**Robotic lawn mower: product brief**

**Who needs it and why**
- We supply a large garden-tool maker, which sells the mower under its own name to homeowners. They want a lawn that stays short, with no boundary wire to bury.
- It is a mid-priced product. The price is reopened every year, so cost weighs heavily on each choice and must leave room to fall.
- Volume: 60,000 a year.

**Mowing**
- 1,000 m² in a day, including recharging.
- Cutting width at least 190 mm; rotary cutter at 3,000 rpm.
- Cutting height set from the phone, at least from 35 to 70 mm.
- Climbs 20° and crosses 25 mm edging.

**Power**
- 18 V battery system; 1.8 hours per charge at an average draw of 50 W.
- Charges at 2.5 A in the customer's existing dock, which it enters nose first. The dock has two sprung jaws, 180 mm apart between centres and 240 mm above the ground. Each takes a conductor 1.5 mm thick. They close between 60 and 135 mm behind the nose.

**Size and mass**
- At most 700 x 450 x 300 mm, to fit the customer's dock roof and carton.
- At most 13 kg, carried by one person with one hand.

**Safety and environment**
- IEC 60335-2-107 for robotic mowers. Blades stop within 2 seconds of a stop command or a lift.
- It notices obstacles by sight and by touch, and has a stop control that a hand finds at once.
- It stays outdoors all season in sun, rain and wet grass, and is hosed down: IPX6.

**Service**
- The owner changes blades with one common tool.
- A workshop can replace the battery without opening the electronics.

**Open**
- Processes and suppliers are free.

## Design

**What the lawn asks for**

At 0.5 m/s a 219 mm cut covers 0.5 x 0.219 x 3,600 = 394 m²/h. If 70% of that is useful after overlap and turns, 1,000 m² takes 3.6 hours. That is two to three runs with recharging between them, well inside a day.

The drive is sized by the hill. At 11.5 kg the mower weighs 113 N. A 20° slope takes 39 N, and rolling drag of a tenth of the wheels' load brings the push to about 49 N. On two wheels of 110 mm radius that is 49 x 0.11 / 2 = 2.7 N m each.

**Two driven wheels and two casters**

Four driven wheels would grip better. They add two 0.6 kg gearmotors, and two 0.75 kg wheels in place of 0.25 kg casters. That is 2.2 kg more, or 13.7 kg, which passes the 13 kg limit. They also scrub the turf in tight turns. I drive two rear wheels, 342 mm apart, and let two casters carry the nose. Steering is then only a difference in wheel speed.

The rear wheels are 220 mm over their lugs. The battery lies almost between them, so about 60% of the weight should rest where the grip is.

**Motors behind the battery**

Gearmotors on the wheel axis would run into the battery. A spur pair of 20 and 44 teeth, module 1.25, moves each motor 40 mm back and clears it. The pair also multiplies the motor's 2 N m to about 4.1 N m at the wheel after losses, with 8 N m peak. The speed is 95 x 20/44 = 43 rpm, or 0.5 m/s.

The 12 mm stainless axle runs in two 6001 bearings. With three times the mower's weight (340 N) on the outermost lugs, 28 mm outside the outer bearing's middle, it sees 340 x 28.3 / 170 = 57 MPa in bending. Even trebled by the circlip groove's notch, that stays below 303's yield near 240. That bearing carries about 890 N, against a static rating near 2.4 kN.

The gear case is PBT-GF30, which keeps its size when wet. Its bearing and seal seats are bored after moulding, because both bearings must line up.

**Light blades on one disc**

A rigid steel bar of 220 x 40 x 2.5 mm weighs about 170 g and stores some 34 J at 3,000 rpm. Three loose 2.4 g blades on a plastic disc swing back when they hit a stone, and each holds only about 1 J. The disc sits directly on an 18 V, 90 W brushless motor, so there is no belt to wear. Each blade hangs on one shoulder screw.

With the bumper at rest, the blade tips lie 90 mm inside the mower's sides and 160 mm behind its nose. Fixed side guards, a skirted shield that travels with the disc and a comb in the bumper help to keep feet away.

**Setting the height from a phone**

Moving the wheels would mean lifting most of 113 N at several linked points. I move only the cutter, about 10 N. Its motor stands in a nylon cup with a six-start outside thread, keyed against turning. One turn of an acetal drum moves the cup 50 mm. At 2 N m and half efficiency the drum gives 2π x 2 x 0.5 / 0.05 = 126 N.

Such a steep thread may run back, so a worm gearmotor drives the drum and holds the setting. A rubber bellows closes the gap between cup and chassis. The price is a cutter that doesn't float over humps.

**One dry box**

Sealing each board by itself would multiply housings and sealed plugs. Instead one PC-ABS V0 tub and lid hold the main electronics and the motors' plugs. A 3.5 mm silicone cord lies in a 2.6 mm groove, squeezed by a quarter, under 15 screws. Magnets outside and Hall sensors inside read the bumper, the casters and the stop button through the wall, so these signals need no moving seal.

The battery has its own bay under the tub, behind a gasketed hatch with six screws. Ten cells give 18 x 5.2 = 94 Wh, and 94 / 50 = 1.87 hours.

**Feeling an obstacle**

A floating body shell would carry the camera with it and blur its aim. Only a front bumper floats, on four posts, with 12 mm of travel. Two springs hold it forward with 9 N each, and rubber buffers meet it over the last 2.5 mm.

The mower carries ½ x 11.5 x 0.5² = 1.4 J at full speed. The springs take about 0.4 J before the buffers, so the camera must slow the mower first, and the controller must brake at the first movement.

The casters drop 8 mm when the nose is lifted, which stops the blades. The red stop button is the highest point of the deck.

**Seeing, finding the way and charging**

A fisheye camera and a depth sensor look out of a visor. A satellite receiver sits high at the rear on a steel ground plane. The visor's flanks carry two nickel-plated brass strips at the height of the dock's jaws.

**Processes at 60,000 a year**

This volume pays for moulds, so most pieces are injection moulded, with even walls, draft and bosses for thread-forming screws.
- Shell, deck and their panels are ASA, for the sun. Bumper, tail cover and caster wheels are PP.
- The front frame, cup and disc are PA6-GF30 for stiffness.
- Steel gears and wheel drivers are pressed and sintered, because their profile is constant or nearly so.
- Axles are turned, caster stems bent from rod, blades and contacts stamped.

Motors, bearings, shaft seals, battery, camera, computer and receiver are bought.

**Leads, assembly and service**

The cutter's lead has a slack turn for the 50 mm of travel, and a fork in the tub keeps that motion off its plug. Five leads join the deck to the chassis through sealed plugs, with loops that let the deck rise 130 mm.

Cutter, height drive and bellows go into the tub first, then the drive units and the nose with bumper and casters. Shield, disc, boards and lid follow, then tail cover, wheels, shell and deck. The battery goes in last. The deck's three screws hide under a badge and a panel that pry off.

**Check against the brief**

- Area: met by calculation, 1,000 m² in 3.6 hours of mowing, plus two charges of 5.2 / 2.5 = 2.1 hours and their taper.
- Width: met, 219 mm. Cutter speed: met with a cool motor, 3,000 rpm.
- Height: met, 30 to 80 mm.
- Slope: torque met, 4.1 N m against 2.7. Grip to be tested: 49 N on about 64 N of rear-wheel load is 0.77 before weight shifts back. That shift must be worked out; if it isn't enough, the lugs must grow.
- 25 mm edging: missed square-on from rest. A 45 mm radius caster needs √(45² − 20²) / 20 = 2.0 times its load as push. The push itself eases the casters' load from 45 to 35 N, so that is about 70 N on 78 N at the rear wheels, a grip of 0.9 that wet grass won't give. Larger casters would cost room under the nose. They must come all the same before release, with a radius worked out from the grip on wet grass. The rear wheels need √(110² − 85²) / 85 = 0.82 on the edging itself, so their lugs must hook on. Larger casters also need a higher nose, and whether they fit into the 100 mm of length and 40 mm of height that the brief leaves is still to be shown.
- Run time: met with a new battery, 1.87 hours. There is almost no reserve for ageing: a loss of 4% takes it below 1.8. Bay and pack must grow, unless the buyer, still to be asked, accepts that.
- Dock: met; strips 1.5 mm thick, 180 mm apart, 240 mm high, from 56 to 140 mm behind the nose. The charging input, fused at 4 A, takes the 2.5 A.
- Size: met, 600 x 400 x 260 mm. Mass: met by estimate, 11.5 kg.
- Carrying: to be tested. The tail has a recess for one hand, about 108 mm wide, but the PP cover and its four screws must hold the full 113 N, and three times that, 340 N, in a test before release, since a jerk could drop the mower on a foot.
- Blade stop: missed when the tail is lifted, otherwise to be tested. A 0.2 kg disc needs about 0.13 N m to stop in 2 seconds, and the motor is rated for 0.28. Lifting the tail leaves the casters loaded, so there only the tilt sensor can report a lift. It must ignore a 20° slope, and the rear axles sit fast in the chassis, so nothing there shows a lift. Before release the drives need mounts that let the wheels drop, a sensor for that drop and a seal that follows it.
- IEC 60335-2-107 and IPX6: to be tested. Sun: not shown; the PP bumper needs a UV-stabilised grade, and the closed tub's heat must be worked out.
- Sight: to be tested. Stop control: met, a red button of 80 x 42 mm on top.
- Touch: met in front, after 2 mm of travel, missed at the tail. The tail has no contact sensor. A full-speed bump is to be tested, but the springs take only 0.4 of its 1.4 J. The share of buffers and brakes must be worked out, and the travel lengthened if it falls short. A mower that backs up can run into a child unfelt, so the tail needs a contact sensor before release. A strip on the tail cover won't do: its rear face ends about 110 mm above the lawn, so the strip would pass over a small foot, and it would leave the tyres on either side bare. The sensor has to reach low and across both tyres, yet clear the ground where the lawn turns up to 20°. Its shape, mounts and travel are still to be worked out.
- Blade service: met, one 2.5 mm hex key. Battery service: met, six hatch screws and a plug.
- Cost: not costed.

The cutter motor has no heat sink, so the controller slows it when hot, below the brief's 3,000 rpm. Its heat must be worked out before release, and a sink added if needed. One trade-off remains: a strip of about 90 mm stays uncut along walls.

The model doesn't yet have the changes needed before release: it still has the 45 mm radius casters under the low nose, rear axles fixed in the chassis with no drop sensor, a tail without a contact sensor, and a battery with almost no reserve.

design.py (build123d, millimetres) builds the pieces and their assembly, and ends with product, the parts list, where each made piece names the folder of its shop programs. Its other words: bodies: what moves as one, the first standing still; joins: how the copies of a body hold; joints: a tree, each at 0 in the pose drawn; stops: copies that meet at the end of a range; couples: gears, screws, belts and cables; rolls: how it runs on the floor; springs: their two ends; cables: drawn only; order: each copy with the way it comes from, and how far; show: about six seconds of the product at work; along: threaded on before the wire is fixed; limbs: a latch, tab or flap that bends as part of its piece; yearly: how many are made in a year; spec: the ratings, loads, sizes and flows of such a product; drives: what moves each axis; tools: tool points with their payload. Part 1 of 4:

FILE: design.py
"""Wire-free robotic lawn mower, 600 x 400 x 260. The nose points to -y."""
import math
from functools import cache

from build123d import *


SIDES = (1, -1)
WALL = 3  # shell and deck
DRAFT = 1.5
PILOT = {2.9: 2.3, 3.5: 2.8, 4.2: 3.4}  # cored holes for thread-forming screws
PASS = {2.9: 3.4, 3.5: 4.2, 4.2: 5}  # their clearance holes

# ---- Axes
AXLE_Y, AXLE_Z = 147, 110
CASTER_X, CASTER_Y, CASTER_TRAIL = 125, -183, 22
CUTTER_Y = -30
CUT_HIGH, CUT_LOW = 80, 30
LIFT = CUT_HIGH - CUT_LOW

# ---- Shell
SHELL_FOOT, BAND_TOP, BAND_FLARE = 131, 143, 0.0007
ARCH_R, FIN_TOP, FIN_R = 125, 252, 8
TAIL_TOP_Y, TAIL_FOOT = 297, (300, 160)
ARCH_END, ARCH_END_R, ARCH_TAB = (265, 151), 7, (102, 10, 225)  # the tab's x, width and foot
HOOD_X, HOOD_BOW = 125, 16  # the hood's line is given at HOOD_X; in the middle it lies HOOD_BOW further forward
HOOD = [(-272, 128), (-263, 143), (-248, 161), (-228, 179), (-204, 195), (-180, 207), (-150, 219), (-117, 230), (-83, 238), (-49, 244), (-16, 248), (18, 250.5), (60, 251.7), (110, 252), (170, 252), (230, 252)]
FLANK = [  # y; then x, z of the rail's edge, the shoulder, the crease, the cheek, the arch's lip and the foot
    (-285, 102, 160, 114, 141, 124, 115, 125, 110, 126, 105, 127, 100),
    (-260, 137, 162, 149, 140, 158, 115, 159, 110, 160, 105, 161, 100),
    (-236, 147, 175, 168, 147, 180, 116, 181, 111, 182, 106, 183, 100),
    (-212, 144, 191, 171, 159, 189, 120, 190, 115, 191, 110, 192, 102),
    (-185, 140, 204, 169, 172, 189, 135, 190, 128, 191, 121, 192, 110),
    (-156, 137, 216, 162, 194, 182, 166, 186, 152, 189, 138, 191, 118),
    (-130, 135, 226, 157, 208, 176, 187, 183, 165, 189, 141, 191, 120),
    (-100, 133, 234, 152, 221, 169, 205, 180, 177, 189, 142, 191, 120),
    (-60, 130, 242, 146, 232, 161, 220, 175, 187, 189, 146, 192, 120),
    (-16, 127, 248, 141, 240, 155, 231, 171, 195, 188, 156, 192, 120),
    (29, 124, 251, 136, 245, 148, 237, 166, 210, 186, 180, 193, 120),
    (62, 122, 252, 132, 246, 143, 240, 160, 225, 180, 212, 190, 120),
    (100, 120, 252, 129, 247, 139, 243, 155, 238, 172, 234, 184, 120),
    (147, 119, 252, 126, 247, 135, 244, 149, 243, 164, 241, 176, 120),
    (190, 118, 252, 124, 245, 132, 240, 143, 237, 156, 234, 167, 120),
    (220, 117, 252, 122, 239, 131, 229, 140, 224, 150, 220, 160, 120),
    (254, 116, 252, 120, 227, 128, 205, 135, 196, 142, 189, 149, 120),
    (280, 115, 252, 118, 218, 123, 186, 127, 175, 132, 165, 136, 120),
    (305, 114, 252, 116, 215, 118, 180, 119, 170, 120, 160, 123, 120)]
BLEND = [(0.005, 20, 0), (0.05, 20, 0), (0.1, 18, 0), (0.16, 14, 0), (0.22, 12, 0), (0.28, 11, 0), (0.34, 10, 0.2), (0.4, 9, 0.7), (0.45, 8, 1.3)]  # share of the rail's edge from the nose; half width of its blend; how far that has run out
OPENING = [(77, -217.5, 2), (77, -190, 10), (68, -170, 10), (68, 246, 20)]
SHELL_SCREWS = [(92, -135, 204), (90, 10, 222), (85, 205, 222)]  # x, y, underside of the well

# ---- Deck
DECK_LINE = [  # y, z at HOOD_X; how much lower the middle lies
    (-272, 128, 0), (-248, 161, 0), (-228, 179, 0), (-204, 195, 1), (-180, 207, 5), (-150, 219, 10), (-117, 230, 13), (-83, 238, 15), (-49, 244, 17), (-16, 248, 19), (18, 250.5, 20),
    (60, 251.7, 20), (110, 252, 19), (160, 252, 18), (200, 251.5, 15), (232, 250, 12), (256, 247, 9), (277, 239, 6), (293, 218, 4), (304, 187, 3), (313, 150, 2)]
SEAM_FRONT = [(80, -221, 200), (129, -209, 16), (119, -91, 2000), (110, 34, 2000)]
SEAM_REAR, SEAM_TAIL = [(101.5, 267, 14), (50, 277, 300)], [(99.2, 330, 0)]
DECK_SEAT = 3.3
SPINE_X, SPINE_DRAFT, CROWN, SPINE_SEAM = 77.5, 2.5, 2, (0.6, 248)  # the seam's depth and height
SPINE_LINE = [(-290, 252.5), (-200, 252.5), (-100, 252.5), (0, 252.5), (70, 252.5), (128, 252), (180, 250.7), (220, 249), (248, 246), (268, 239), (284, 222), (292, 204)]
VISOR_TIP, VISOR_FOOT = (-245, 252), (-220, 193)
TRAY_X, TRAY_FRONT, TRAY_REAR, TRAY_FLOOR, TRAY_R = 42, -126, 124, 231, 9
BADGE_Y, BADGE_D, BADGE_TOP, BADGE_T = -173, 54, 252.3, 1.6
REAR_PANEL_X, REAR_PANEL_FRONT, REAR_PANEL_END, PANEL_T = 73, 128, 246, 2
REAR_PANEL_SCREWS, REAR_PANEL_SEAT = [(s * 55, y) for s in SIDES for y in (145, 215)], 238
INSERT_LEAF = [(88, -201, 2), (121, -197, 4), (113, -88, 3), (98, -80, 3), (88.5, -152, 100)]
INSERT_T, INSERT_SEAT, INSERT_PITCH, INSERT_SLANT = 1.6, 1, 7, 40
BADGE_WELL, BADGE_CATCH, BADGE_HOOK, DECK_SCREWS = 224, 9.6, 8, [(s * 24, 100) for s in SIDES]

# ---- Bumper
BUMPER_FOOT, BUMPER_TOP, BUMPER_WALL, BUMPER_DRAFT = 57, 127, 3.4, 5
END_DRAFT, END_RUN = 1.5, (-68, -6)  # along this run the skirt turns upright, to pass outside the tyre
BUMPER_LINE = [  # x, y of the foot; z of the crease; how far the top edge lies inside the foot
    (0, -300, 106, 23), (40, -299, 106, 23), (75, -296, 106, 22), (98, -293, 106, 21), (112, -290.5, 102, 21), (126, -287.5, 94, 21), (140, -283.5, 87, 21), (153, -279, 85, 21),
    (166, -270, 85, 21), (178, -256, 85, 20), (189, -238, 85, 18), (197, -218, 85, 15), (200, -199, 85, 13), (200, -170, 85, 12), (200, -130, 85, 12), (200, -95, 85, 12),
    (200, -68, 85, 12), (200, -52, 85, 12), (200, -44, 87, 12), (200, -37, 91, 12), (200, -30, 95, 12), (200, -22, 97, 12), (200, -6, 97, 12), (200, 22, 97, 12), (200, 60, 97, 12)]
BUMPER_PATCHES = (3, 7, 12, 17, 21, 24)  # rows at which one face ends and the next begins
BUMPER_END = [(42, 50), (37, 95), (23, 96), (18, 135)]
COMB_FINS, COMB_PITCH, FIN_T, FIN_DEPTH = 9, 24.5, 2.6, 34
COMB_RIBS, GROOVE_W, GROOVE_DEPTH = 42, 3, 1.8
COMB_TOP, COMB_EDGE, COMB_FLAT_X, COMB_END_X = 93, 72, 98, 129

# ---- Controls, camera and contacts
STOP_W, STOP_L, STOP_Y, STOP_TOP, STOP_TRAVEL, STOP_WALL = 80, 42, -103, 260, 4, 2.2
STOP_POSTS, STOP_POST_D = [(s * 28, STOP_Y) for s in SIDES], 7.4
STOP_FOOT, STOP_WEB = 241, 1.6  # the skirt ends high, so that it clears the tray's floor when the button is pushed on an edge
TRAY_RIB = (-80, -76)
PANEL_X, PANEL_WALL = 41.2, 2.2
CONTROL_FRONT, CONTROL_REAR, CONTROL_LOW, CONTROL_HIGH = -75.3, 1.5, 245, 251.5
DISPLAY_W, DISPLAY_L, DISPLAY_Y, LENS_T = 56, 26, -47, 1.2
KEY_Y, KEY_PITCH, KEY_D = -18, 21, 12
TRAY_BOARD_Z, BOARD_T = 233.5, 1.6
PANEL_GASKET, CONTROL_FOOT = (3.5, 2), TRAY_FLOOR + 1.3  # width and thickness of the foam, which is squeezed by a third
DISPLAY_BOARD, DISPLAY_HOLES = (-37.5, 37.5, -71, -2.5), [(s * 33.5, y) for s in SIDES for y in (-66.5, -7)]
PANEL_SOCKET, PANEL_PORT, TRAY_PORT = (31.5, -30), (10, 241), (0, 30)  # the port's diameter and height
PANEL_LEADS = [(0, 1.2, 2), (2.2, -1.8, 1.2), (-2.2, -1.8, 1.2)]  # x, height and diameter in the panel's grommet
TRAY_DRAINS, WEEP_X = [(0, STOP_Y), *((s * 30, y) for s in SIDES for y in (52, 114))], 18
STOP_MAGNET, STOP_MAGNET_Z, STALK_D = (6, 4), 222.2, 10.4  # 22 mT at rest and 93 pressed; the switches trip at 33 to 63 mT
RAIN_FRONT, RAIN_REAR, PANEL_TOP = 2, 42, 251.6
STUD_X, STUD_Y, STUD_D, STUD_SHANK, STUD_LONG = 7.6, 19, 7, 3.2, 12
RAIN_SCREWS = [(s * 30, 22) for s in SIDES]
CENTRE_FRONT, CENTRE_REAR, HOOK_Y, HOOK_W, BARB, BARB_SLOPE = 42.4, 123.4, 72, 14, 0.7, 30
BEZEL_BACK, BEZEL_T, BEZEL_FOOT, WINDOW_X, WINDOW_Z, WINDOW_T = 3, 3, 190, 44, (196, 245), 2
GRILLE_X, GRILLE_Z, GRILLE_PITCH, GRILLE_COUNT, GRILLE_D, GRILLE_SEAM = 61.5, 222, (3.1, 3.5), (7, 9), 1.8, 47
CAMERA_Z, LENSES = 223, [(-17, 17), (9, 8), (24, 4)]  # x and diameter: fisheye, depth receiver, depth emitter
FISHEYE_MOUTH = (27, 18)
FISHEYE_FLARE = (39, 1.5)  # the mouth's width under the window, and how deep that flare runs
CAMERA_EAR_X, CAMERA_EAR_Y = 47.5, -213
BEZEL_SCREWS, BEZEL_LUG = [(s * 64, -209.4) for s in SIDES], (238.5, 241)
RAIL_Y, RAIL_Z, RAIL_L, RAIL_W, RAIL_H = -202, 240, 84, 9, 8
RAIL_PAD, RAIL_PAD_T = [(-250, 234), (-161, 234, 2), (-153, 247), (-250, 247)], 0.6
RAIL_PEG_X, RAIL_PEG_D = 20, 3.4
RAIL_HOLES = [(-RAIL_PEG_X, RAIL_PEG_D + 0.15), (0, 7.4), (RAIL_PEG_X, RAIL_PEG_D + 0.15)]
STRIP_T, STRIP_W, STRIP_LEGS, STRIP_TAB = 1.5, 6.5, 33, 6.3

# ---- Drive wheels; z runs outward along the axle from the mower's middle
LUG_R, TREAD_R, TYRE_IN, TYRE_OUT = 110, 100, 150, 192
LUGS, LUG_ROWS, LUG_ROOT, LUG_TIP = 20, [(184.3, 0), (171, 9), (157.7, 0)], (8.4, 13), (3.2, 10)
RIM_R, RIM_TOP, WEB, HUB_SEAT, WHEEL_RIBS = 95.6, 189, (178.4, 182), 171, 24
COVER_R, COVER_FACE_R, COVER_EDGE, COVER_PEAK, COVER_WALL = 89.8, 82, 192.5, 196.5, 2
SECTOR, SECTOR_WAY, SECTOR_R, SECTOR_DEPTH, RIDGE_PITCH = [(-10, 11), (98, 89), (-21, 140)], 72, 77, 3.5, 3
COVER_HOOKS, COVER_CATCH = 6, 178.3
DRIVER_FLATS, DRIVER_D, DRIVER_HEX, HUB_BOSS_R = 22, 17, (173.5, 179.5), 15.6

# ---- Drive units, in the same frame with x toward the motor
DRIVE_TILT, MODULE, PINION_TEETH, GEAR_TEETH = 7, 1.25, 20, 44
MOTOR_X = MODULE * (PINION_TEETH + GEAR_TEETH) / 2
PLATE_Z, CASE_Z, CASE_TOP, SNOUT_END = 114, 117.5, 137, 169.5
GEAR_Z, GEAR_W, COLLAR_D = 121.5, 10, 15
BEARING_Z, BEARING_W, SEAL_Z, SEAT_D, SEAL_D = (134.5, 152), 8, 162, 28, 30
SEAT_BORE, SEAT_STOCK = 27.92, 0.3  # the seats are bored in PBT, which doesn't swell when wet; 30 K of warmth take 0.03 of the 0.08 of grip
SMALL_CORD, SMALL_GROOVE = 1.5, (2.1, 1.15)
AXLE_D, AXLE_FLATS, BORE_FLATS, AXLE_START, AXLE_END, AXLE_THREAD = 12, 9.88, 10, 118.8, 193.6, 8
CLIP_GROOVE, CLIP_SLOT, END_FLOAT = 11.5, 1.1, 0.15  # DIN 471
DRIVE_SCREWS, CASE_SCREWS = [(x, s * y) for x, y in ((-29, 29), (66, 27)) for s in SIDES], [(22, s * 35) for s in SIDES]
GEARMOTOR_D, GEARMOTOR_L, GEARMOTOR_PCD, MOTOR_SHAFT, MOTOR_FLAT = 42, 92, 35, 8, 3
PORT_D, LOBE_TIP, LOBE_RING = 48, 137, (105, 26)
PORT_RIB_T, PORT_RIB_TOP = 2.6, PLATE_Z - 0.5  # ribs tie the port's rim to the drive's screws, and keep it pressed on its O-ring

# ---- Casters
CASTER_R, CASTER_W, CASTER_EDGE, CASTER_WALL, CASTER_HUB, CASTER_SEAT = 45, 47, 9, 2.6, 17.5, 11
ROD, ROD_BEND, ROD_REACH, ROD_ARM_Z = 10, 12, 35, 104
TOWER_FOOT, TOWER_TOP, TOWER_POCKET, CASTER_DROP = 134, 177, 32, 8
STEM_PIN, STEM_WASHER, LIFT_MAGNET = (3, 18), (10.5, 20, 2), (20, 30, 5)
COLLAR_Z = TOWER_FOOT - 1 - ROD
STEM_PIN_Z = (COLLAR_Z + ROD / 2, TOWER_TOP + 1 + STEM_WASHER[2] + CASTER_DROP + STEM_PIN[0] / 2)  # the two cross holes set the drop
ROD_TOP = STEM_PIN_Z[1] + 4
BUSH_D, BUSH_L, BUSH_FLANGE = 12, 10, 18  # longer than the drop, so collars and rings keep the bushes captive

# ---- Front frame and bumper mounts
FRAME_Z, FRAME_T = 120, 3.4
FRAME_PLAN = [(116, -249, 20), (152, -229, 20), (176, -195, 20), (176, -26, 8), (140, -26, 8), (140, 76, 6), (112, 76, 6), (112, -26, 8), (84, -26, 8), (84, -140, 25)]
GUARD_X, GUARD_Y, GUARD_LOW = 131, (-70, 70), 72
FRAME_SCREWS = [(s * x, y) for x, y in ((30, -188), (93, -150), (93, -45)) for s in SIDES]
BUMPER_TRAVEL, BUMPER_POSTS, POST_D = 12, [(s * 167, y) for y in (-188, -42) for s in SIDES], 9
BUMPER_SWAY, BUMPER_CAM, BUMPER_YAW = (3.5, 2, 0.3), 35, 1.25  # side travel at the front and rear posts, and in the slot; the slope of the front windows' vee; how far it can turn at half stroke
BUMPER_WASHER = (4.3, 25, 1.5)
FLANGE_EDGE, FLANGE_X, FLANGE_CORNER = -236, 153, 25
SPRING_X, SPRING_FRONT, SPRING_REAR, SPRING_D, SPRING_WIRE, SPRING_PEG = 38, -243, -213, 11, 1.2, 7.8
BUMPER_MAGNET, MAGNET_AT, TONGUE_W, TONGUE_END = (8, 2), (65.5, -181.5), 16, -173
BUFFER, BUFFER_Z, BUFFER_FROM = (14, 14, 10), 117.4, 9.5  # it stands in a well, and the tongue meets it after that much of the stroke

# ---- Tub and lid
TUB_X, TUB_FRONT, TUB_REAR, TUB_R, TUB_WALL = 106, -205, 250, 18, 3.5
RIM_Z, FLOOR_Z, WELL_Z, WELL_FRONT = 176, 128, 70, 94
GROOVE_WIDE, GROOVE_DEEP, CORD = 4.6, 2.6, 3.5
NOSE_SCREW_Y = -217  # the lid's nose is shallow, and takes three screws to keep the seal squeezed round its corners
LID_SCREWS = [(s * x, y) for x, y in ((70, NOSE_SCREW_Y), (118, -155), (118, -62), (118, 20), (118, 98), (118, 232), (72, 262)) for s in SIDES] + [(0, NOSE_SCREW_Y)]
TAIL_SCREWS, EAR_FOOT = [(s * x, y) for x, y in ((30, 262), (85, 283)) for s in SIDES], 157
LID_TOP, LID_NOSE, LID_SLOPE_END, DOME_R, DOME_LOOP, DOME_TOP = 206, 185, -100, 50, 26, 223
FENCE_X, FENCE_Y, FENCE_TOP = 98, (48, 236), 235
BLISTER, BLISTER_TOP, BLISTER_ROOF, STOP_BOARD_Z = (-25, 25, STOP_Y - 18.5, -70), 218, 2.2, 212.2  # the stop board lies inside the lid, under the button
GROMMETS, GROMMET_HOLE, VENT_AT = [(0, 51), (-42, -90), (62, -90), (0, 128)], 14, (-60, 70)
ONE_LEAD, CAMERA_LEADS, CONTACT_LEADS = [(0, 0, 2)], [(2, 0, 2.5), (-2, 0, 1.6)], [(2, 0, 2.2), (-2, 0, 2.2)]  # x, y and diameter in a grommet
BATTERY, BAY_LONG, BAY_Y, BAY_TOP, BAY_PORT_X = (140, 42, 60), 164, 132, 132, 72  # beyond the pack's end, the bay has a pocket for plug and leads
BATTERY_X = (BATTERY[0] - BAY_LONG) / 2
PLUG, PLUG_IN, PLUG_Z, PAD = (15.6, 5.2, 14), 5, 82, (100, 14, 6)  # XT30 (2+2); the foam pad is squeezed by a third
HATCH_SCREWS, HATCH_Z, GASKET_T = [(s * x, BAY_Y + y) for x, y in ((93, 0), (36, 31), (36, -31)) for s in SIDES], 68, 3  # foam, squeezed by a third
GUARD_FINS, GUARD_PITCH, GUARD_FOOT = 8, 28, 58
FORK_AT, FORK_SLOT = (54, 28), 4.7
MAIN_BOARD, MAIN_Z, MAIN_HOLES = (-85, 85, 44, 177), 160, [(s * x, y) for x, y in ((79, 50), (66, 147)) for s in SIDES]
SOCKET_Y, BRIDGE_Y, BRIDGE_PITCH = 51, 148, 41
BRIDGE_RIB_X, BRIDGE_RIB_Y = 45, BRIDGE_Y - 5  # a rib on the bay's roof carries the board beside the pins of the motors' sockets
MAIN_SOCKETS = {"height": (-64, SOCKET_Y), "right sensors": (-46, SOCKET_Y), "display": (0, SOCKET_Y), "computer": (16, SOCKET_Y), "stop": (31, SOCKET_Y), "left sensors": (45, SOCKET_Y),
                "contacts": (-68, 167), "pack thermistor": (68, 161), "receiver": (0, 97), "battery": (72, BAY_Y),
                **{name: (k * BRIDGE_PITCH - 6.3, BRIDGE_Y + 2.75) for k, name in enumerate(("right wheel", "left wheel", "cutter"), -1)}}
HALL_BOARD, HALL_HOLES, HALL_SENSORS = (-19, 19, -13, 13), [(0, s * 8.5) for s in SIDES], [(s * 16, -9.5) for s in SIDES]
STOP_HOLES, STOP_SENSORS = [(s * 14.5, s * 8) for s in SIDES], [(s * 14, -s * 8.5) for s in SIDES]  # on a diagonal, so that a push on any edge of the button trips one
FRONT_HALLS, FRONT_HALL_Z = [(s * 81.5, -174) for s in SIDES], 134  # a dropped caster takes the field from 14 to 3 mT; 2 mm of the bumper's stroke, from 31 to 21
COMPUTER, COMPUTER_Y, COMPUTER_Z, COMPUTER_HOLES = (90, 60, 8), -138, 143, [(s * 40, t * 24) for s in SIDES for t in SIDES]
SINK_BASE, SINK_HIGH, SINK_FINS, SINK_PITCH = 3, 18, 9, 8
PLANE, PLANE_Y, PLANE_Z, PLANE_T, PLANE_HOLES = (110, 90), 188, 215, 0.8, [(s * 46, t * 36) for s in SIDES for t in SIDES]

# ---- Tail cover
TAIL_X, TAIL_FRONT, TAIL_TOP, TAIL_LOW, TAIL_HIGH, TAIL_EDGE = 111, 251.5, 157, 94, 111, 10
TAIL_STUDS, STUD_FOOT = [(s * 96, 258) for s in SIDES], 80
GRIP, GRIP_TOP = (-55, 55, 271.5, 296, 8), 140  # the hand's recess

# ---- Cutter and height unit, about the cutter's axis
CUP_R, CUP_WALL, CUP_FOOT, CUP_TOP = 38, 2.8, 101, 211
THREAD_R, THREAD_STARTS, THREAD_ROOT, THREAD_TIP, THREAD_PLAY = 41, 6, 5.4, 2.4, 0.35
THREAD_PITCH = LIFT / THREAD_STARTS
KEYWAY, THREAD_END, THREAD_TURNS, STOP_TURN, LAST_END = 4.6, 33, 11, 8, 18
SLEEVE_FOOT, DRUM_Z, DRUM_TOP = 102.5, 132, 148
THREAD_FROM = DRUM_Z + LIFT + 3.1 - STOP_TURN * THREAD_PITCH
DRUM_MODULE, DRUM_TEETH, WORM_TEETH, DRUM_GEAR_Z = 1.5, 72, 16, (DRUM_Z + 4.5, DRUM_Z + 12.5)
WORM_X = -DRUM_MODULE * (DRUM_TEETH + WORM_TEETH) / 2
WORM_BOX, WORM_END, WORM_MOTOR, WORM_HOLES = (46, 32, 25), 14.5, (24.4, 31), [(x, s * 9) for x in (8, -25) for s in SIDES]
DRUM_COVER_Z, DRUM_COVER_T, DRUM_POSTS = DRUM_TOP + 0.3, 3, [(s * 33, t * 57) for s in SIDES for t in SIDES]
BELLOWS_IN, BELLOWS_OUT, BELLOWS_FOLDS, BELLOWS_WALL, BELLOWS_LIP = 48, 60, 4, 1.1, 1.5
BEAD_R, BEAD_W, BEAD_HIGH = 65.2, 3.2, 2.6  # squeezed by a quarter
CLAMP_R, CLAMP_T, CLAMP_RIB, CLAMP_SCREWS = (61.6, 78.5), 4.4, 6, (73, 8, 22.5)  # the screws' radius, number and first angle
SHIELD_R, SHIELD_Z, SHIELD_T, SHIELD_FOOT, SHIELD_SCREW_R = 118, 97, 2.5, 76, 30.5
CUTTER_MOTOR, CUTTER_PCD, CUTTER_RING = (52, 62), 36, 44
HUB_Z, HUB_FLANGE, HUB_BOSS, HUB_PCD = 86, (44, 6), (22, 14), 32
HUB_KEY, KEY_Z, KEY_SEAT, KEY_SLOT = (2, 2, 10, 0.2), 92.5, 1.2, 1  # DIN 6885, with its depths in shaft and hub
INSERT, INSERT_HOLE = (5.68, 8.1), 5.6  # the blade's insert at the root of its 6.3 knurl
DISC_R, DISC_Z, DISC_T, PIVOT_R = 92, 81, 3, 83
BLADE, BLADE_HOLE, BLADE_EYE = (35, 18, 0.6), 5.7, 8.4


# ---- Sketches and features that many pieces use
def tan(degrees):
    return math.tan(math.radians(degrees))


def polar(r, degrees):
    return r * math.cos(math.radians(degrees)), r * math.sin(math.radians(degrees))


def ring_of(r, count, start=0):
    return [polar(r, start + 360 * k / count) for k in range(count)]


def both(points):
    """The points and their mirror images across x = 0."""
    return [(s * p[0], *p[1:]) for p in points for s in SIDES]


def mirrored(half):
    """A closed outline from its +x half, which runs from the nose to the tail."""
    return [*half, *((-p[0], *p[1:]) for p in reversed(half) if p[0])]


def oblong(x0, x1, y0, y1, r=0):
    return [(x0, y0, r), (x1, y0, r), (x1, y1, r), (x0, y1, r)]


def outline_edges(corners, grow=0, z=0):
    """Lines and arcs through corners (x, y, radius), counter-clockwise, grown outward."""
    spots, turns = [Vector(c[0], c[1], z) for c in corners], []
    for k, corner in enumerate(corners):
        a, b = (spots[k] - spots[k - 1]).normalized(), (spots[(k + 1) % len(spots)] - spots[k]).normalized()
        angle = math.atan2(a.cross(b).Z, a.dot(b))
        out = Vector(a.Y + b.Y, -a.X - b.X).normalized()
        tip = spots[k] + out * (grow / math.cos(angle / 2))
        r = max(corner[2] + math.copysign(1, angle) * grow, 0.3) if len(corner) > 2 and corner[2] else 0
        leg = r * abs(math.tan(angle / 2))
        turns.append((tip - a * leg, tip - out * math.copysign(r / math.cos(angle / 2) - r, angle), tip + b * leg))
    edges = []
    for k, (start, middle, end) in enumerate(turns):
        edges.append(Edge.make_line(turns[k - 1][2], start))
        if (end - start).length > 1e-6:
            edges.append(Edge.make_three_point_arc(start, middle, end))
    return edges


def outline(corners, grow=0, z=0):
    return Wire(outline_edges(corners, grow, z))


def stepped(corners, *levels):
    """A solid through one outline at several levels (grow, z); its sides are true planes and cones."""
    rims = [outline_edges(corners, *level) for level in levels]
    faces = [Face(Wire(rims[0])), Face(Wire(rims[-1]))]
    for a, b in (pair for low, high in zip(rims, rims[1:]) for pair in zip(low, high)):
        if a.geom_type == GeomType.LINE:
            faces.append(Face(Wire.make_polygon([a @ 0, a @ 1, b @ 1, b @ 0])))
        elif abs(a.arc_center.X - b.arc_center.X) + abs(a.arc_center.Y - b.arc_center.Y) < 1e-6:
            faces.append(Face.revolve(Edge.make_line(a @ 0, b @ 0), math.degrees(a.length / a.radius), Axis(a.arc_center, (a % 0).cross(a % 0.5))))
        else:
            faces.append(Face.make_surface_from_curves(a, b))
    return Solid(Shell(faces)).fix()


def prism(corners, z0, z1, draft=0, grow=0):
    """The outline at z0, extruded to z1; it narrows by the draft on the way."""
    if not draft:
        return Solid.extrude(Face(outline(corners, grow, z0)), (0, 0, z1 - z0))
    return stepped(corners, (grow, z0), (grow - abs(z1 - z0) * tan(draft), z1))


def across(corners, x0, x1):
    """An outline in y and z, extruded along x."""
    return prism(corners, x0, x1).moved(Plane.YZ.location)


def peg(d, z0, z1, at=(0, 0), draft=0):
    """A round of diameter d at z0 that runs to z1; it narrows by the draft on the way."""
    foot, high = Plane((at[0], at[1], z0), x_dir=(1, 0, 0), z_dir=(0, 0, z1 - z0)), abs(z1 - z0)
    return Solid.make_cone(d / 2, d / 2 - high * tan(draft), high, foot) if draft else Solid.make_cylinder(d / 2, high, foot)


def along_y(corners, y0, y1, draft=0, grow=0):
    """An outline in x and z, extruded along y."""
    return prism(corners, -y0, -y1, draft, grow).moved(Plane.XZ.location)


def peg_y(d, y0, y1, at, draft=0):
    return peg(d, -y0, -y1, at, draft).moved(Plane.XZ.location)


def hexagon(across_flats, z0, z1, draft=0):
    return prism(ring_of(across_flats / math.sqrt(3), 6), z0, z1, draft)


def turned(corners):
    """A section in r and z, revolved about z."""
    return Solid.revolve(Face(outline(corners)).moved(Plane.XZ.location), 360, Axis.Z)


def rib(a, b, t, z0, z1):
    """A drafted rib from a to b, t thick at its root z0."""
    run = Vector(b[0] - a[0], b[1] - a[1])
    return prism(oblong(0, run.length, -t / 2, t / 2), z0, z1, 0.6).moved(Pos(a[0], a[1]) * Rot(0, 0, math.degrees(math.atan2(run.Y, run.X))))


def boss(screw, root, top, at):
    """A screw boss from its root to its top."""
    return peg(2.1 * screw, top, root, at, -0.6)


def pilot(screw, top, floor, at):
    """The cored hole of a boss, from its mouth to its floor."""
    return peg(PILOT[screw] + 0.1, top, floor, at, 0.55)


def cord_ring(path, d):
    with BuildPart() as seal:
        with BuildSketch(Plane(path @ 0, z_dir=path % 0)):
            Circle(d / 2)
        sweep(path=path)
    return seal.part


def crush_bore(z0, z1, at=(0, 0)):
    """A bush's seat: six crush ribs take up the mould's scatter, so that the bush is snug and doesn't close on its rod."""
    return peg(BUSH_D + 0.2, z0, z1, at).cut(*(peg(1.4, z0, z1, (at[0] + x, at[1] + y)) for x, y in ring_of(BUSH_D / 2 - 0.05 + 0.7, 6, 15)))


def inset(points, depth):
    """An open line of points, moved to its right."""
    out = []
    for k, p in enumerate(points):
        ways = [(Vector(*b) - Vector(*a)).normalized() for a, b in zip(points[max(k - 1, 0):k + 1], points[max(k, 1):k + 2])]
        way = (ways[0] + ways[-1]).normalized()
        step = depth / way.dot(ways[0])
        out.append((p[0] + way.Y * step, p[1] - way.X * step))
    return out


def chords(points):
    run = [0]
    for a, b in zip(points, points[1:]):
        run.append(run[-1] + math.dist(a[:2], b[:2]))
    return run


def evenly(rows, count):
    """Rows at even steps of their first number, on curves that never overshoot the given ones."""
    rates = [[(v - u) / (b[0] - a[0]) for u, v in zip(a, b)] for a, b in zip(rows, rows[1:])]
    slopes = [rates[0], *([2 * p * q / (p + q) if p * q > 0 else 0 for p, q in zip(a, b)] for a, b in zip(rates, rates[1:])), rates[-1]]
    out = []
    for i in range(count):
        y = rows[0][0] + (rows[-1][0] - rows[0][0]) * i / (count - 1)
        k = max(j for j in range(len(rows) - 1) if rows[j][0] <= y + 1e-9)
        h = rows[k + 1][0] - rows[k][0]
        t = (y - rows[k][0]) / h
        out.append([(1 + 2 * t) * (1 - t) ** 2 * a + t * (1 - t) ** 2 * h * p + t * t * (3 - 2 * t) * b + t * t * (t - 1) * h * q for a, b, p, q in zip(rows[k], rows[k + 1], slopes[k], slopes[k + 1])])
    return out


def lines(*points):
    return [Edge.make_line(a, b) for a, b in zip(points, points[1:])]


def bow(a, middle, b):
    return Edge.make_bezier(a, middle * 2 - (a + b) / 2, b)


# ---- Styled surfaces. Each is a solid whose skin lies depth inside the product's.
def bowed(y, share):
    """How far a point of the hood's line moves forward toward the middle; the bow fades out along the rails."""
    return HOOD_BOW * share * min(1, max(0, (60 - y) / 200))


@cache
def roof(depth=0):
    """Hood, rails, fin tips and tail."""
    wires, lean = [], (TAIL_FOOT[0] - TAIL_TOP_Y) / (FIN_TOP - TAIL_FOOT[1])
    for x in (-200, 0, 200):
        share = 1 - (x / HOOD_X) ** 2
        line = [*((y - bowed(y, share), z) for y, z in HOOD), (TAIL_TOP_Y - FIN_R, FIN_TOP)]
        top = [Vector(x, *p) for p in inset(line, depth)]
        tail = Vector(x, TAIL_TOP_Y - depth, FIN_TOP - FIN_R)
        foot = tail + Vector(0, lean, -1) * 150
        corner = Edge.make_bezier(top[-1], Vector(x, tail.Y - lean * (FIN_R - depth), top[-1].Z), tail)
        wires.append(Wire([Edge.make_spline(top, parameters=chords([*HOOD, line[-1]])), corner, *lines(tail, foot, Vector(x, top[0].Y, foot.Z), top[0])]))
    return Solid.make_loft(wires)


@cache
def flanks(depth=0):
    """Shoulders, cheeks and wheel arches."""
    rows, wires = evenly(FLANK, 31), []
    for k, row in enumerate(rows):
        before, after = rows[max(k - 1, 0)], rows[min(k + 1, len(rows) - 1)]
        given = list(zip(row[1::2], row[2::2]))
        moved = []
        for i, (p, unit) in enumerate(zip(given, inset(given, 1))):
            nx, nz = unit[0] - p[0], unit[1] - p[1]
            slope = ((after[2 * i + 1] - before[2 * i + 1]) * nx + (after[2 * i + 2] - before[2 * i + 2]) * nz) / (after[0] - before[0])
            moved.append((p[0] + nx * depth * math.hypot(1, slope), p[1] + nz * depth * math.hypot(1, slope)))
        halves = []
        for s in SIDES:
            rail, shoulder, crease, cheek, lip, foot = (Vector(s * x, row[0], z) for x, z in moved)
            over = rail + (shoulder * -4 + rail * 3 + crease) * 0.18  # the shoulder runs on past the rail's edge
            control = shoulder * 2 - (rail + crease) / 2
            halves += [Edge.make_bezier(over + (rail - control * 2 + crease) * 0.0324, control + (control - crease) * 0.18, crease), bow(crease, cheek, lip), *lines(lip, foot)]
            halves += lines(Vector(0, row[0], 330), halves[-3] @ 0)
        wires.append(Wire([*halves, *lines(halves[2] @ 1, halves[6] @ 1)]))
    return Solid.make_loft(wires)


@cache
def valley(depth=0):
    """The hollow shoulders of the deck, and all below them."""
    wires = []
    for x in (-170, 0, 170):
        share = 1 - (x / HOOD_X) ** 2
        top = [Vector(x, *p) for p in inset([(y - bowed(y, share), z - dip * share) for y, z, dip in DECK_LINE], depth + 0.3)]
        wires.append(Wire([Edge.make_spline(top, parameters=chords(DECK_LINE)), *lines(top[-1], Vector(x, top[-1].Y, 100), Vector(x, top[0].Y, 100), top[0])]))
    return Solid.make_loft(wires)


@cache
def crown(depth=0):
    """The spine's top, and all below it."""
    wires = []
    for x in (-100, 0, 100):
        top = [Vector(x, y, z - CROWN * (x / SPINE_X) ** 2) for y, z in inset(SPINE_LINE, depth)]
        wires.append(Wire([Edge.make_spline(top, parameters=chords(SPINE_LINE)), *lines(top[-1], Vector(x, top[-1].Y, 110), Vector(x, top[0].Y, 110), top[0])]))
    return Solid.make_loft(wires)


def spine_sides(depth):
    return prism(oblong(-SPINE_X, SPINE_X, -285, 286), FIN_TOP + 5, 120, -SPINE_DRAFT, -depth - 0.2)


@cache
def spine(depth=0):
    seams = [prism(oblong(x - 2, x + 2, -290, REAR_PANEL_FRONT), SPINE_SEAM[1] - depth, 260, -SPINE_DRAFT) for x in (s * (SPINE_X + 2.2 - SPINE_SEAM[0] - depth) for s in SIDES)]
    body = crown(depth) & spine_sides(depth)
    return body.cut(*seams) if depth < 1 else body


def blends(depth=0):
    """What rounds the edge between hood and shoulder: broad at the nose, running out along the rail."""
    y, x, z = FLANK[len(FLANK) // 2][:3]
    edge = min((flanks(depth) & roof(depth)).edges(), key=lambda e: e.distance_to((x, y, z)))
    skins = [min(body.faces(), key=lambda f: f.distance_to(edge @ 0.5)) for body in (roof(depth), flanks(depth))]
    wires = []
    for share, half, lift in BLEND:
        at = edge @ (share if (edge @ 0).Y < 0 else 1 - share)
        normals = [skin.normal_at(at) for skin in skins]
        out, side = (normals[0] + normals[1]).normalized(), (normals[1] - normals[0]).normalized()
        a, b = (skin.closest_points(Vertex(at + side * (s * half)))[0].project_to_plane(Plane(at, z_dir=out.cross(side))) + out * lift for skin, s in zip(skins, (-1, 1)))
        top = (a + b) / 4 + (at + out * lift) / 2
        left, right = (top + (p - q) * 0.7 + (a + b - top * 2) * 0.8 for p, q in ((a, b), (b, a)))
        wires.append(Wire([bow(left, top, right), *lines(right, right + out * 20, left + out * 20, left)]))
    blend = Solid.make_loft(wires)
    return [blend, blend.mirror(Plane.YZ)]


def well(at, floor, depth=0, d=11):
    """A drafted screw well, open upward."""
    return peg(d + 2 * depth, floor - depth, 275, at, -DRAFT)


@cache
def shell_body(depth=0):
    """The shell as a solid, with the recess for the deck."""
    with BuildPart() as body:
        add(flanks(depth))
        add(roof(depth), mode=Mode.INTERSECT)
        add(blends(depth), mode=Mode.SUBTRACT)
        add(prism(oblong(-250, 250, -350, 350), BAND_TOP, 300), mode=Mode.INTERSECT)
        waist = body.faces().sort_by(Axis.Z)[0].outer_wire()
        drop = BAND_TOP - SHELL_FOOT + depth
        flared = scale(waist, 1 + BAND_FLARE * drop, about=(0, 0, BAND_TOP), mode=Mode.PRIVATE)
        add(Solid.make_loft([waist, Wire(flared.edges()).moved(Pos(0, 0, -drop))], True))
        add(prism(mirrored(SEAM_FRONT + SEAM_TAIL), 255, 160, 1, depth + 0.3) - valley(DECK_SEAT + depth), mode=Mode.SUBTRACT)
        add([well((x, y), z + WALL, depth) & prism(oblong(-200, 200, -300, 300), 0, z + 24) for x, y, z in both(SHELL_SCREWS)], mode=Mode.SUBTRACT)
    return body.part


def make_shell():
    slope, arch, (x, wide, foot) = (TAIL_FOOT[1] - ARCH_END[1]) / (TAIL_FOOT[0] - ARCH_END[0]), polar(ARCH_R - 0.5, 28), ARCH_TAB
    with BuildPart() as shell:
        add(shell_body())
        add(shell_body(WALL), mode=Mode.SUBTRACT)
        add([peg(2 * ARCH_R, s * 118, s * 220, (AXLE_Y, AXLE_Z)).moved(Plane.YZ.location) for s in SIDES], mode=Mode.SUBTRACT)
        add(across([(240, 100), (320, 100), (320, TAIL_FOOT[1] + slope * (320 - TAIL_FOOT[0])), (*ARCH_END, ARCH_END_R), (AXLE_Y + arch[0], AXLE_Z + arch[1])], -220, 220), mode=Mode.SUBTRACT)
        add([rib((s * x, AXLE_Y - wide / 2), (s * x, AXLE_Y + wide / 2), 2.4, FIN_TOP, foot) & shell_body(WALL / 2) for s in SIDES])  # they centre the shell on the lid's splash walls
        add(prism(mirrored(OPENING), 175, 270), mode=Mode.SUBTRACT)
        add([peg(PASS[4.2], z - 1, z + 5, (x, y)) for x, y, z in both(SHELL_SCREWS)], mode=Mode.SUBTRACT)
    return shell.part


def rear_panel_plan():
    return oblong(-REAR_PANEL_X, REAR_PANEL_X, REAR_PANEL_FRONT, REAR_PANEL_END, 2)


def leaf(side):
    return [(side * x, y, r) for x, y, r in INSERT_LEAF][::side]


def visor_front(back=0):
    """All that lies ahead of the visor's leaning front, moved back."""
    lean = (VISOR_FOOT[0] - VISOR_TIP[0]) / (VISOR_TIP[1] - VISOR_FOOT[1])
    return across([(-320, 150), *((VISOR_FOOT[0] + back - lean * (z - VISOR_FOOT[1]), z) for z in (150, 270)), (-320, 270)], -120, 120)


@cache
def deck_body(depth=0):
    """Shoulders and spine as a solid, with the tray, the recesses and the screw wells."""
    with BuildPart() as body:
        add(valley(depth))
        add(spine(depth))
        bays = [(TRAY_FRONT, TRAY_RIB[0]), (TRAY_RIB[1], TRAY_REAR)]
        add([prism(oblong(-TRAY_X, TRAY_X, *ends, TRAY_R), TRAY_FLOOR - depth, 270, -0.7, depth - 0.3) for ends in bays], mode=Mode.SUBTRACT)
        if depth < 1:
            add([prism(leaf(s), 180, 270, 0, 0.3 + depth) - valley(INSERT_SEAT + depth) for s in SIDES], mode=Mode.SUBTRACT)
        add(peg(BADGE_D + 0.6 + 2 * depth, BADGE_TOP - BADGE_T - depth, 270, (0, BADGE_Y), -DRAFT), mode=Mode.SUBTRACT)
        add(well((0, BADGE_Y), BADGE_WELL + WALL, depth, 24), mode=Mode.SUBTRACT)
        add(prism(rear_panel_plan(), 225, 270, 0, 0.3 + min(depth, 1)) - crown(PANEL_T + min(depth, 2.4)), mode=Mode.SUBTRACT)
        add([well(at, REAR_PANEL_SEAT, depth, 9) for at in REAR_PANEL_SCREWS], mode=Mode.SUBTRACT)
    return body.part


def stop_board_holes():
    return [(x, y + STOP_Y) for x, y in STOP_HOLES]


def deck_holes():
    low, high = TRAY_FLOOR - WALL - 1, TRAY_BOARD_Z + 1
    rounds = [(STOP_POST_D + 0.8, STOP_POSTS), (PASS[2.9], DISPLAY_HOLES + RAIN_SCREWS), (PASS[4.2], DECK_SCREWS), (14, [TRAY_PORT]), (10, TRAY_DRAINS), (STALK_D + 1, stop_magnets())]
    return [*(peg(d, low, high, at) for d, places in rounds for at in places), peg(PASS[4.2], BADGE_WELL - 1, BADGE_WELL + 5, (0, BADGE_Y)),
            *(prism(oblong(s * (BADGE_CATCH - 1.8) - 1.8, s * (BADGE_CATCH - 1.8) + 1.8, BADGE_Y - BADGE_HOOK / 2 - 0.3, BADGE_Y + BADGE_HOOK / 2 + 0.3), BADGE_WELL - 1, BADGE_WELL + 5) for s in SIDES),
            *(peg(PASS[2.9], REAR_PANEL_SEAT - 4, REAR_PANEL_SEAT + 1, at) for at in REAR_PANEL_SCREWS),
            *(prism(oblong(s * (TRAY_X - 2.3) - 1.9, s * (TRAY_X - 2.3) + 1.9, HOOK_Y - HOOK_W / 2 - 1, HOOK_Y + HOOK_W / 2 + 1), low, TRAY_FLOOR + 1) for s in SIDES)]


def weep_slots():
    """They drain the seam ahead of the control panel when the nose points downhill."""
    return [prism(oblong(s * WEEP_X - 6, s * WEEP_X + 6, TRAY_RIB[1] - 1.8, TRAY_RIB[1] + 0.6), TRAY_FLOOR - WALL - 1, TRAY_FLOOR + 5, 1) for s in SIDES]


def rail_hole(side, along, d):
    return peg(d, side * (SPINE_X - 6), side * (SPINE_X + 4), (RAIL_Y + along, RAIL_Z)).moved(Plane.YZ.location)


def make_deck():
    with BuildPart() as deck:
        add(deck_body())
        add(across(RAIL_PAD, -90, 90) & spine_sides(-RAIL_PAD_T) - spine_sides(1))
        add(prism(mirrored(SEAM_FRONT + SEAM_REAR), 170, 270, 0, -1.2).fuse(prism(oblong(-81, 81, -260, -200), 170, 270)).clean(), mode=Mode.INTERSECT)
        add(visor_front().fuse(prism(oblong(-90, 90, -230, VISOR_FOOT[0] + 2), 180, VISOR_FOOT[1] - 0.7)), mode=Mode.SUBTRACT)
        add(deck_body(WALL), mode=Mode.SUBTRACT)
        add([boss(2.9, BEZEL_LUG[1] + 9, BEZEL_LUG[1], at) for at in BEZEL_SCREWS] + [peg(6.4, TRAY_FLOOR - 1, TRAY_BOARD_Z, at, 1) for at in DISPLAY_HOLES])
        add(deck_holes() + [pilot(2.9, BEZEL_LUG[1], BEZEL_LUG[1] + 8, at) for at in BEZEL_SCREWS] + weep_slots(), mode=Mode.SUBTRACT)
        add([rail_hole(s, x, d) for s in SIDES for x, d in RAIL_HOLES], mode=Mode.SUBTRACT)
    return deck.part

def skirt_slope(y):
    share = min(max((y - END_RUN[0]) / (END_RUN[1] - END_RUN[0]), 0), 1)
    return tan(BUMPER_DRAFT + (END_DRAFT - BUMPER_DRAFT) * share * share * (3 - 2 * share))


@cache
def bumper_body(depth=0):
    """The bumper as a solid: a steep skirt up to the crease, and a slope above it."""
    rows = [*((-r[0], *r[1:]) for r in reversed(BUMPER_LINE[1:])), *BUMPER_LINE]
    inward = [(r[0] - p[0], r[1] - p[1]) for r, p in zip(rows, inset([r[:2] for r in rows], 1))]
    below = 10 * bool(depth)
    levels = [[(depth - below * skirt_slope(r[1]), BUMPER_FOOT - below) for r in rows],
              [(depth + (r[2] - BUMPER_FOOT - 0.25 * depth) * skirt_slope(r[1]), r[2] - 0.25 * depth) for r in rows],
              [(r[3] + 0.6 * depth, BUMPER_TOP - depth) for r in rows]]
    wires, run, seams = [], chords(rows), sorted(len(rows) // 2 + s * k for k in BUMPER_PATCHES for s in SIDES)
    for level in levels:
        points = [Vector(r[0] + n[0] * step, r[1] + n[1] * step, z) for r, n, (step, z) in zip(rows, inward, level)]
        ways = [(points[min(k + 1, len(rows) - 1)] - points[max(k - 1, 0)]) / (run[min(k + 1, len(rows) - 1)] - run[max(k - 1, 0)]) for k in range(len(rows))]
        edges = [Edge.make_spline(points[a:b + 1], [ways[a], ways[b]], parameters=run[a:b + 1], scale=False) for a, b in zip(seams, seams[1:])]
        wires.append(Wire([*edges, *lines(points[-1], points[0])]))
    return Solid.make_loft(wires, True)


def comb_top(x):
    return COMB_TOP - max(abs(x) - COMB_FLAT_X, 0) * (COMB_TOP - BUMPER_FOOT - 4) / (COMB_END_X - COMB_FLAT_X)


def comb_grooves():
    """The slots between the fine ribs; each floor runs with the skirt's skin."""
    foot, grooves = evenly([row[:2] for row in BUMPER_LINE[:9]], BUMPER_LINE[8][0] + 1), []
    for x in ((k + 0.5) * COMB_PITCH / 4 for k in range(COMB_RIBS // 2)):
        slope, edges = foot[int(x) + 1][1] - foot[int(x)][1], (x - GROOVE_W / 2, x + GROOVE_W / 2)
        floor = Plane((x, foot[int(x)][1] + slope * (x % 1) + GROOVE_DEPTH, BUMPER_FOOT), z_dir=(slope, -1, tan(BUMPER_DRAFT)))
        groove = along_y([*((e, 52) for e in edges), *((e, comb_top(e)) for e in edges[::-1])], -310, -270).split(floor)
        grooves += [groove, groove.mirror(Plane.YZ)]
    return grooves


def bumper_end():
    return across([(80, 50), (80, 135), *reversed(BUMPER_END)], -220, 220)


def post_way(x, y):
    """Where a post may stand in its window. The front ones rest in a vee, which centres the bumper and turns a push from the side into a stroke to the rear.

    The left rear window narrows to a slot, which keeps the skirt off the tyres; the right one leaves room for the bumper's growth.
    """
    front, rear, guide = BUMPER_SWAY
    if y < CUTTER_Y - SHIELD_R:
        return mirrored([(front, -BUMPER_TRAVEL), (front, -front * tan(BUMPER_CAM)), (0, 0)])
    return mirrored([(guide, -BUMPER_TRAVEL), (guide, -BUMPER_TRAVEL / 2), (rear, 0.6)] if x > 0 else [(rear, -BUMPER_TRAVEL), (rear, 0.6)])


def bumper_openings():
    """The top flange's inner edge with the pegs for the springs and the tongues for the magnets, and its four windows."""
    reach, half, left, right = SPRING_D / 2 + 2.5, SPRING_PEG / 2, MAGNET_AT[0] - TONGUE_W / 2, MAGNET_AT[0] + TONGUE_W / 2
    seat = [(SPRING_X + u, y) for u, y in ((-reach, FLANGE_EDGE), (-reach, SPRING_FRONT), (-half, SPRING_FRONT), (0.5 - half, SPRING_FRONT + 4), (half - 0.5, SPRING_FRONT + 4), (half, SPRING_FRONT), (reach, SPRING_FRONT), (reach, FLANGE_EDGE))]
    tongue = [(left, FLANGE_EDGE, 4), (left, TONGUE_END, 3), (right, TONGUE_END, 3), (right, FLANGE_EDGE, 8)]
    corner = [(FLANGE_X - FLANGE_CORNER, FLANGE_EDGE, 10), (FLANGE_X, FLANGE_EDGE + FLANGE_CORNER, 10), (FLANGE_X, 70, 0)]
    low, high = BUMPER_TOP - BUMPER_WALL - 1, BUMPER_TOP + 1
    return [prism(mirrored(seat + tongue + corner), low, high), *(prism([(x + u, y + v, 0.02) for u, v in post_way(x, y)], low, high, 0, POST_D / 2 + 0.03) for x, y in BUMPER_POSTS)]


def make_bumper():
    fins = [prism(oblong(x - FIN_T / 2, x + FIN_T / 2, -310, -300 + FIN_DEPTH + x * x / 2500), BUMPER_TOP - 1, BUMPER_FOOT, 0.5, 0.45) for x in ((k - (COMB_FINS - 1) / 2) * COMB_PITCH for k in range(COMB_FINS))]
    mouth = prism(mirrored([(COMB_END_X + 6, 52), (COMB_END_X - 20, COMB_EDGE)]), 270, 320).moved(Plane.XZ.location)
    with BuildPart() as bumper:
        add(bumper_body())
        add(bumper_body(BUMPER_WALL).fuse(mouth).cut(*fins), mode=Mode.SUBTRACT)
        add(bumper_end(), mode=Mode.SUBTRACT)
        add(bumper_openings(), mode=Mode.SUBTRACT)
        add([peg(BUMPER_MAGNET[0] - 0.2, BUMPER_TOP - BUMPER_MAGNET[1], BUMPER_TOP + 1, at) for at in both([MAGNET_AT])], mode=Mode.SUBTRACT)  # the tub's floor keeps the magnets in
        add(comb_grooves(), mode=Mode.SUBTRACT)
    return bumper.part


# ---- Trim and controls on the deck
def make_rear_panel():
    with BuildPart() as panel:
        add(prism(rear_panel_plan(), 225, 270))
        add(crown(), mode=Mode.INTERSECT)
        add(crown(PANEL_T - 0.1).cut(*(boss(2.9, 260, REAR_PANEL_SEAT, at) for at in REAR_PANEL_SCREWS)), mode=Mode.SUBTRACT)
        add([pilot(2.9, REAR_PANEL_SEAT, REAR_PANEL_SEAT + 7.6, at) for at in REAR_PANEL_SCREWS], mode=Mode.SUBTRACT)
    return panel.part


def hooks(edge, catch, root, wide):
    """Two arms that hang from root and catch under the edges at x = +-edge. Their barbs are ramped, so that they let go when pried."""
    face, tip = edge - 0.35, catch - BARB * tan(BARB_SLOPE)
    section = [(face - 1.6, catch - 3.6), (face - 0.4, catch - 3.6), (edge + BARB, tip - 0.4), (edge + BARB, tip), (face, catch + (edge - face) * tan(BARB_SLOPE)), (face - 0.22, root), (face - 2.1, root)]
    arm = along_y(section, -wide, wide) & prism(oblong(0, edge + 9, -wide / 2, wide / 2), root + 1, catch - 8, 0.6)
    return [arm, arm.mirror(Plane.YZ)]


def make_badge():
    """It is pried off to reach the deck's front screw."""
    with BuildPart() as badge:
        add(peg(BADGE_D, BADGE_TOP - BADGE_T, BADGE_TOP, draft=3))
        add(hooks(BADGE_CATCH, BADGE_WELL - 0.1, BADGE_TOP - 1, BADGE_HOOK))
    return badge.part


def side_insert(side):
    """A leaf with slanted ribs and two grooves along it."""
    ribs = [prism(oblong(-60, 60, -1.4, 1.4), 180, 250).moved(Pos(side * 102, y) * Rot(0, 0, side * INSERT_SLANT)) for y in range(-205, -105, INSERT_PITCH)]
    groove = prism([(side * x, y) for x, y in ((99, -200), (104, -200), (103, -95), (102, -95))][::side], 180, 250)
    streak = prism([(side * x, y) for x, y in ((113, -150), (114, -150), (111, -94), (108.5, -94))][::side], 180, 250)
    with BuildPart() as insert:
        add(prism(leaf(side), 180, 250))
        add(valley(INSERT_SEAT - INSERT_T), mode=Mode.INTERSECT)
        add(valley(INSERT_SEAT - 0.02), mode=Mode.SUBTRACT)
        add(groove.fuse(streak, *ribs) - valley(INSERT_SEAT - INSERT_T + 0.5), mode=Mode.SUBTRACT)
    return insert.part


def make_left_insert():
    return side_insert(1)


def make_right_insert():
    return side_insert(-1)


def stop_body(depth=0):
    plan, foot = oblong(-STOP_W / 2, STOP_W / 2, STOP_Y - STOP_L / 2, STOP_Y + STOP_L / 2, 8), STOP_FOOT - 2 * depth
    return stepped(plan, (0.4 - depth, foot), (-depth, STOP_TOP - 1.5 - depth), (-1.5 - depth, STOP_TOP - depth))


def stop_magnets():
    return [(x, y + STOP_Y) for x, y in STOP_SENSORS]


def make_stop_button():
    """Two stalks reach through the tray's floor, and bring their magnets to the lid. The web between them is the end stop."""
    with BuildPart() as button:
        add(stop_body())
        add(stop_body(STOP_WALL), mode=Mode.SUBTRACT)
        add([peg(STOP_POST_D, STOP_TOP - 1, TRAY_FLOOR - WALL, at, 0.5) for at in STOP_POSTS])
        add([peg(STALK_D, STOP_TOP - 1, STOP_MAGNET_Z, at, 0.6) for at in stop_magnets()])
        add(rib(*stop_magnets(), STOP_WEB, STOP_TOP - 1, TRAY_FLOOR + STOP_TRAVEL))
        add([pilot(3.5, TRAY_FLOOR - WALL, STOP_TOP - 3, at) for at in STOP_POSTS], mode=Mode.SUBTRACT)
        add([p for at in stop_magnets() for p in (peg(STOP_MAGNET[0] + 0.15, STOP_MAGNET_Z, STOP_MAGNET_Z + STOP_MAGNET[1], at), peg(STOP_MAGNET[0] - 0.7, STOP_MAGNET_Z + STOP_MAGNET[1], STOP_TOP - STOP_WALL, at, 0.55))], mode=Mode.SUBTRACT)
    return button.part


def control_top(y):
    return CONTROL_LOW + (CONTROL_HIGH - CONTROL_LOW) * (y - CONTROL_FRONT) / (CONTROL_REAR - CONTROL_FRONT)


def under_control(depth):
    """All that lies depth or more under the control panel's sloping face."""
    return across([(-90, 200), (15, 200), (15, control_top(15) - depth), (-90, control_top(-90) - depth)], -60, 60)


def panel_block(front, rear, radii, top, depth=0, foot=TRAY_FLOOR + 0.3):
    corners = [(-PANEL_X, front, radii[0]), (PANEL_X, front, radii[0]), (PANEL_X, rear, radii[1]), (-PANEL_X, rear, radii[1])]
    return prism(corners, foot - depth, top, 0.6 if depth else 0.5, -depth)


def control_block(top, depth=0):
    return panel_block(CONTROL_FRONT, CONTROL_REAR, (TRAY_R, TRAY_R), top, depth, CONTROL_FOOT)


def gasket_plan(inside=0):
    return oblong(inside - PANEL_X - 0.3, PANEL_X + 0.3 - inside, CONTROL_FRONT - 0.3 + inside, CONTROL_REAR + 0.3 - inside, TRAY_R + 0.3 - inside)


def make_panel_gasket():
    with BuildPart() as gasket:
        add(prism(gasket_plan(), 0, PANEL_GASKET[1]))
        add(prism(gasket_plan(PANEL_GASKET[0]), 0, PANEL_GASKET[1]), mode=Mode.SUBTRACT)
    return gasket.part


def display_plan():
    return oblong(-DISPLAY_W / 2, DISPLAY_W / 2, DISPLAY_Y - DISPLAY_L / 2, DISPLAY_Y + DISPLAY_L / 2, 2)


KEYS = [(k * KEY_PITCH, KEY_Y) for k in (-1, 0, 1)]
KEYPAD_FEET = [(s * KEY_PITCH / 2, KEY_Y + t * 6) for s in SIDES for t in SIDES]


def panel_port():
    """The hole for the grommet by which the leads leave the control panel."""
    return peg_y(PANEL_PORT[0], CONTROL_REAR - 2.2, CONTROL_REAR + 1, (0, PANEL_PORT[1]))


def lead_gap():
    """The rain panel's notch for that grommet."""
    return prism(oblong(-9.5, 9.5, RAIN_FRONT - 2, RAIN_FRONT + 3), TRAY_FLOOR, PANEL_TOP - PANEL_WALL - 0.4, 3)


def make_control_panel():
    """A sealed hood over the display board: its foot stands on a gasket, and its screws come from under the deck."""
    seat = TRAY_BOARD_Z + BOARD_T
    with BuildPart() as panel:
        add(control_block(255))
        add(control_block(256, 1.8) & under_control(PANEL_WALL + 0.4), mode=Mode.SUBTRACT)
        add([boss(2.9, control_top(at[1]) - 1, seat, at) for at in DISPLAY_HOLES])
        add(under_control(0), mode=Mode.INTERSECT)
        add(prism(display_plan(), 230, 260, 0, 0.15) - under_control(LENS_T), mode=Mode.SUBTRACT)
        add([prism(display_plan(), 240, 260, 0, -2.5), panel_port()], mode=Mode.SUBTRACT)
        add([peg(KEY_D + 0.8, 244, 260, at) for at in KEYS] + [pilot(2.9, seat, seat + 7, at) for at in DISPLAY_HOLES], mode=Mode.SUBTRACT)
    return panel.part


def make_display_lens():
    with BuildPart() as lens:
        add(prism(display_plan(), 230, 260))
        add(under_control(0), mode=Mode.INTERSECT)
        add(under_control(LENS_T), mode=Mode.SUBTRACT)
    return lens.part


def make_keypad():
    """Three rubber keys on one web, which is bonded under the panel and seals its holes."""
    switch_top = TRAY_BOARD_Z + BOARD_T + 5.25  # 0.2 clear of the switches
    with BuildPart() as pad:
        add(prism(oblong(-KEY_PITCH - 8.5, KEY_PITCH + 8.5, KEY_Y - 9, KEY_Y + 9, 6), 230, 260))
        add(under_control(PANEL_WALL + 0.4), mode=Mode.INTERSECT)
        add([peg(KEY_D, 244, 256, at) & under_control(-0.3) for at in KEYS])
        add(under_control(PANEL_WALL + 1.6), mode=Mode.SUBTRACT)
        add([peg(KEY_D - 3, 240, 256, at) & under_control(1.8) for at in KEYS], mode=Mode.SUBTRACT)
        add([peg(4, control_top(KEY_Y) - 1, switch_top, at, 2) for at in KEYS])
        add([peg(3.6, control_top(y) - PANEL_WALL - 1, TRAY_BOARD_Z + BOARD_T, (x, y), 1) for x, y in KEYPAD_FEET])
    return pad.part


def make_rain_panel():
    with BuildPart() as panel:
        add(panel_block(RAIN_FRONT, RAIN_REAR, (2.5, 2.5), PANEL_TOP))
        add(panel_block(RAIN_FRONT, RAIN_REAR, (2.5, 2.5), PANEL_TOP - PANEL_WALL, 1.8).fuse(lead_gap()), mode=Mode.SUBTRACT)
        add([boss(2.9, PANEL_TOP - 1, TRAY_FLOOR, at) for at in RAIN_SCREWS] + [peg(7, PANEL_TOP - 1, PANEL_TOP - 8, (s * STUD_X, STUD_Y), 1) for s in SIDES])
        add(prism(oblong(-STUD_X - 5.5, STUD_X + 5.5, STUD_Y - 5.5, STUD_Y + 5.5, 5.4), PANEL_TOP - 0.8, PANEL_TOP + 1), mode=Mode.SUBTRACT)  # the dish that collects rain
        add([pilot(2.9, TRAY_FLOOR, PANEL_TOP - 3, at) for at in RAIN_SCREWS] + [peg(STUD_SHANK + 0.15, 240, 255, (s * STUD_X, STUD_Y)) for s in SIDES], mode=Mode.SUBTRACT)
    return panel.part


STUD_SECTION = [(0, -STUD_LONG), (STUD_SHANK / 2 - 0.3, -STUD_LONG), (STUD_SHANK / 2, -STUD_LONG + 0.6), (STUD_SHANK / 2, 0), (STUD_D / 2, 0), (STUD_D / 2, 0.6)]
STUD_DOME = 2.6


def make_rain_stud():
    with BuildPart() as stud:
        with BuildSketch(Plane.XZ):
            with BuildLine():
                Polyline((0, STUD_DOME), *STUD_SECTION)
                TangentArc((0, STUD_DOME), STUD_SECTION[-1], tangent=(1, 0))
            make_face()
        revolve(axis=Axis.Z)
    return stud.part
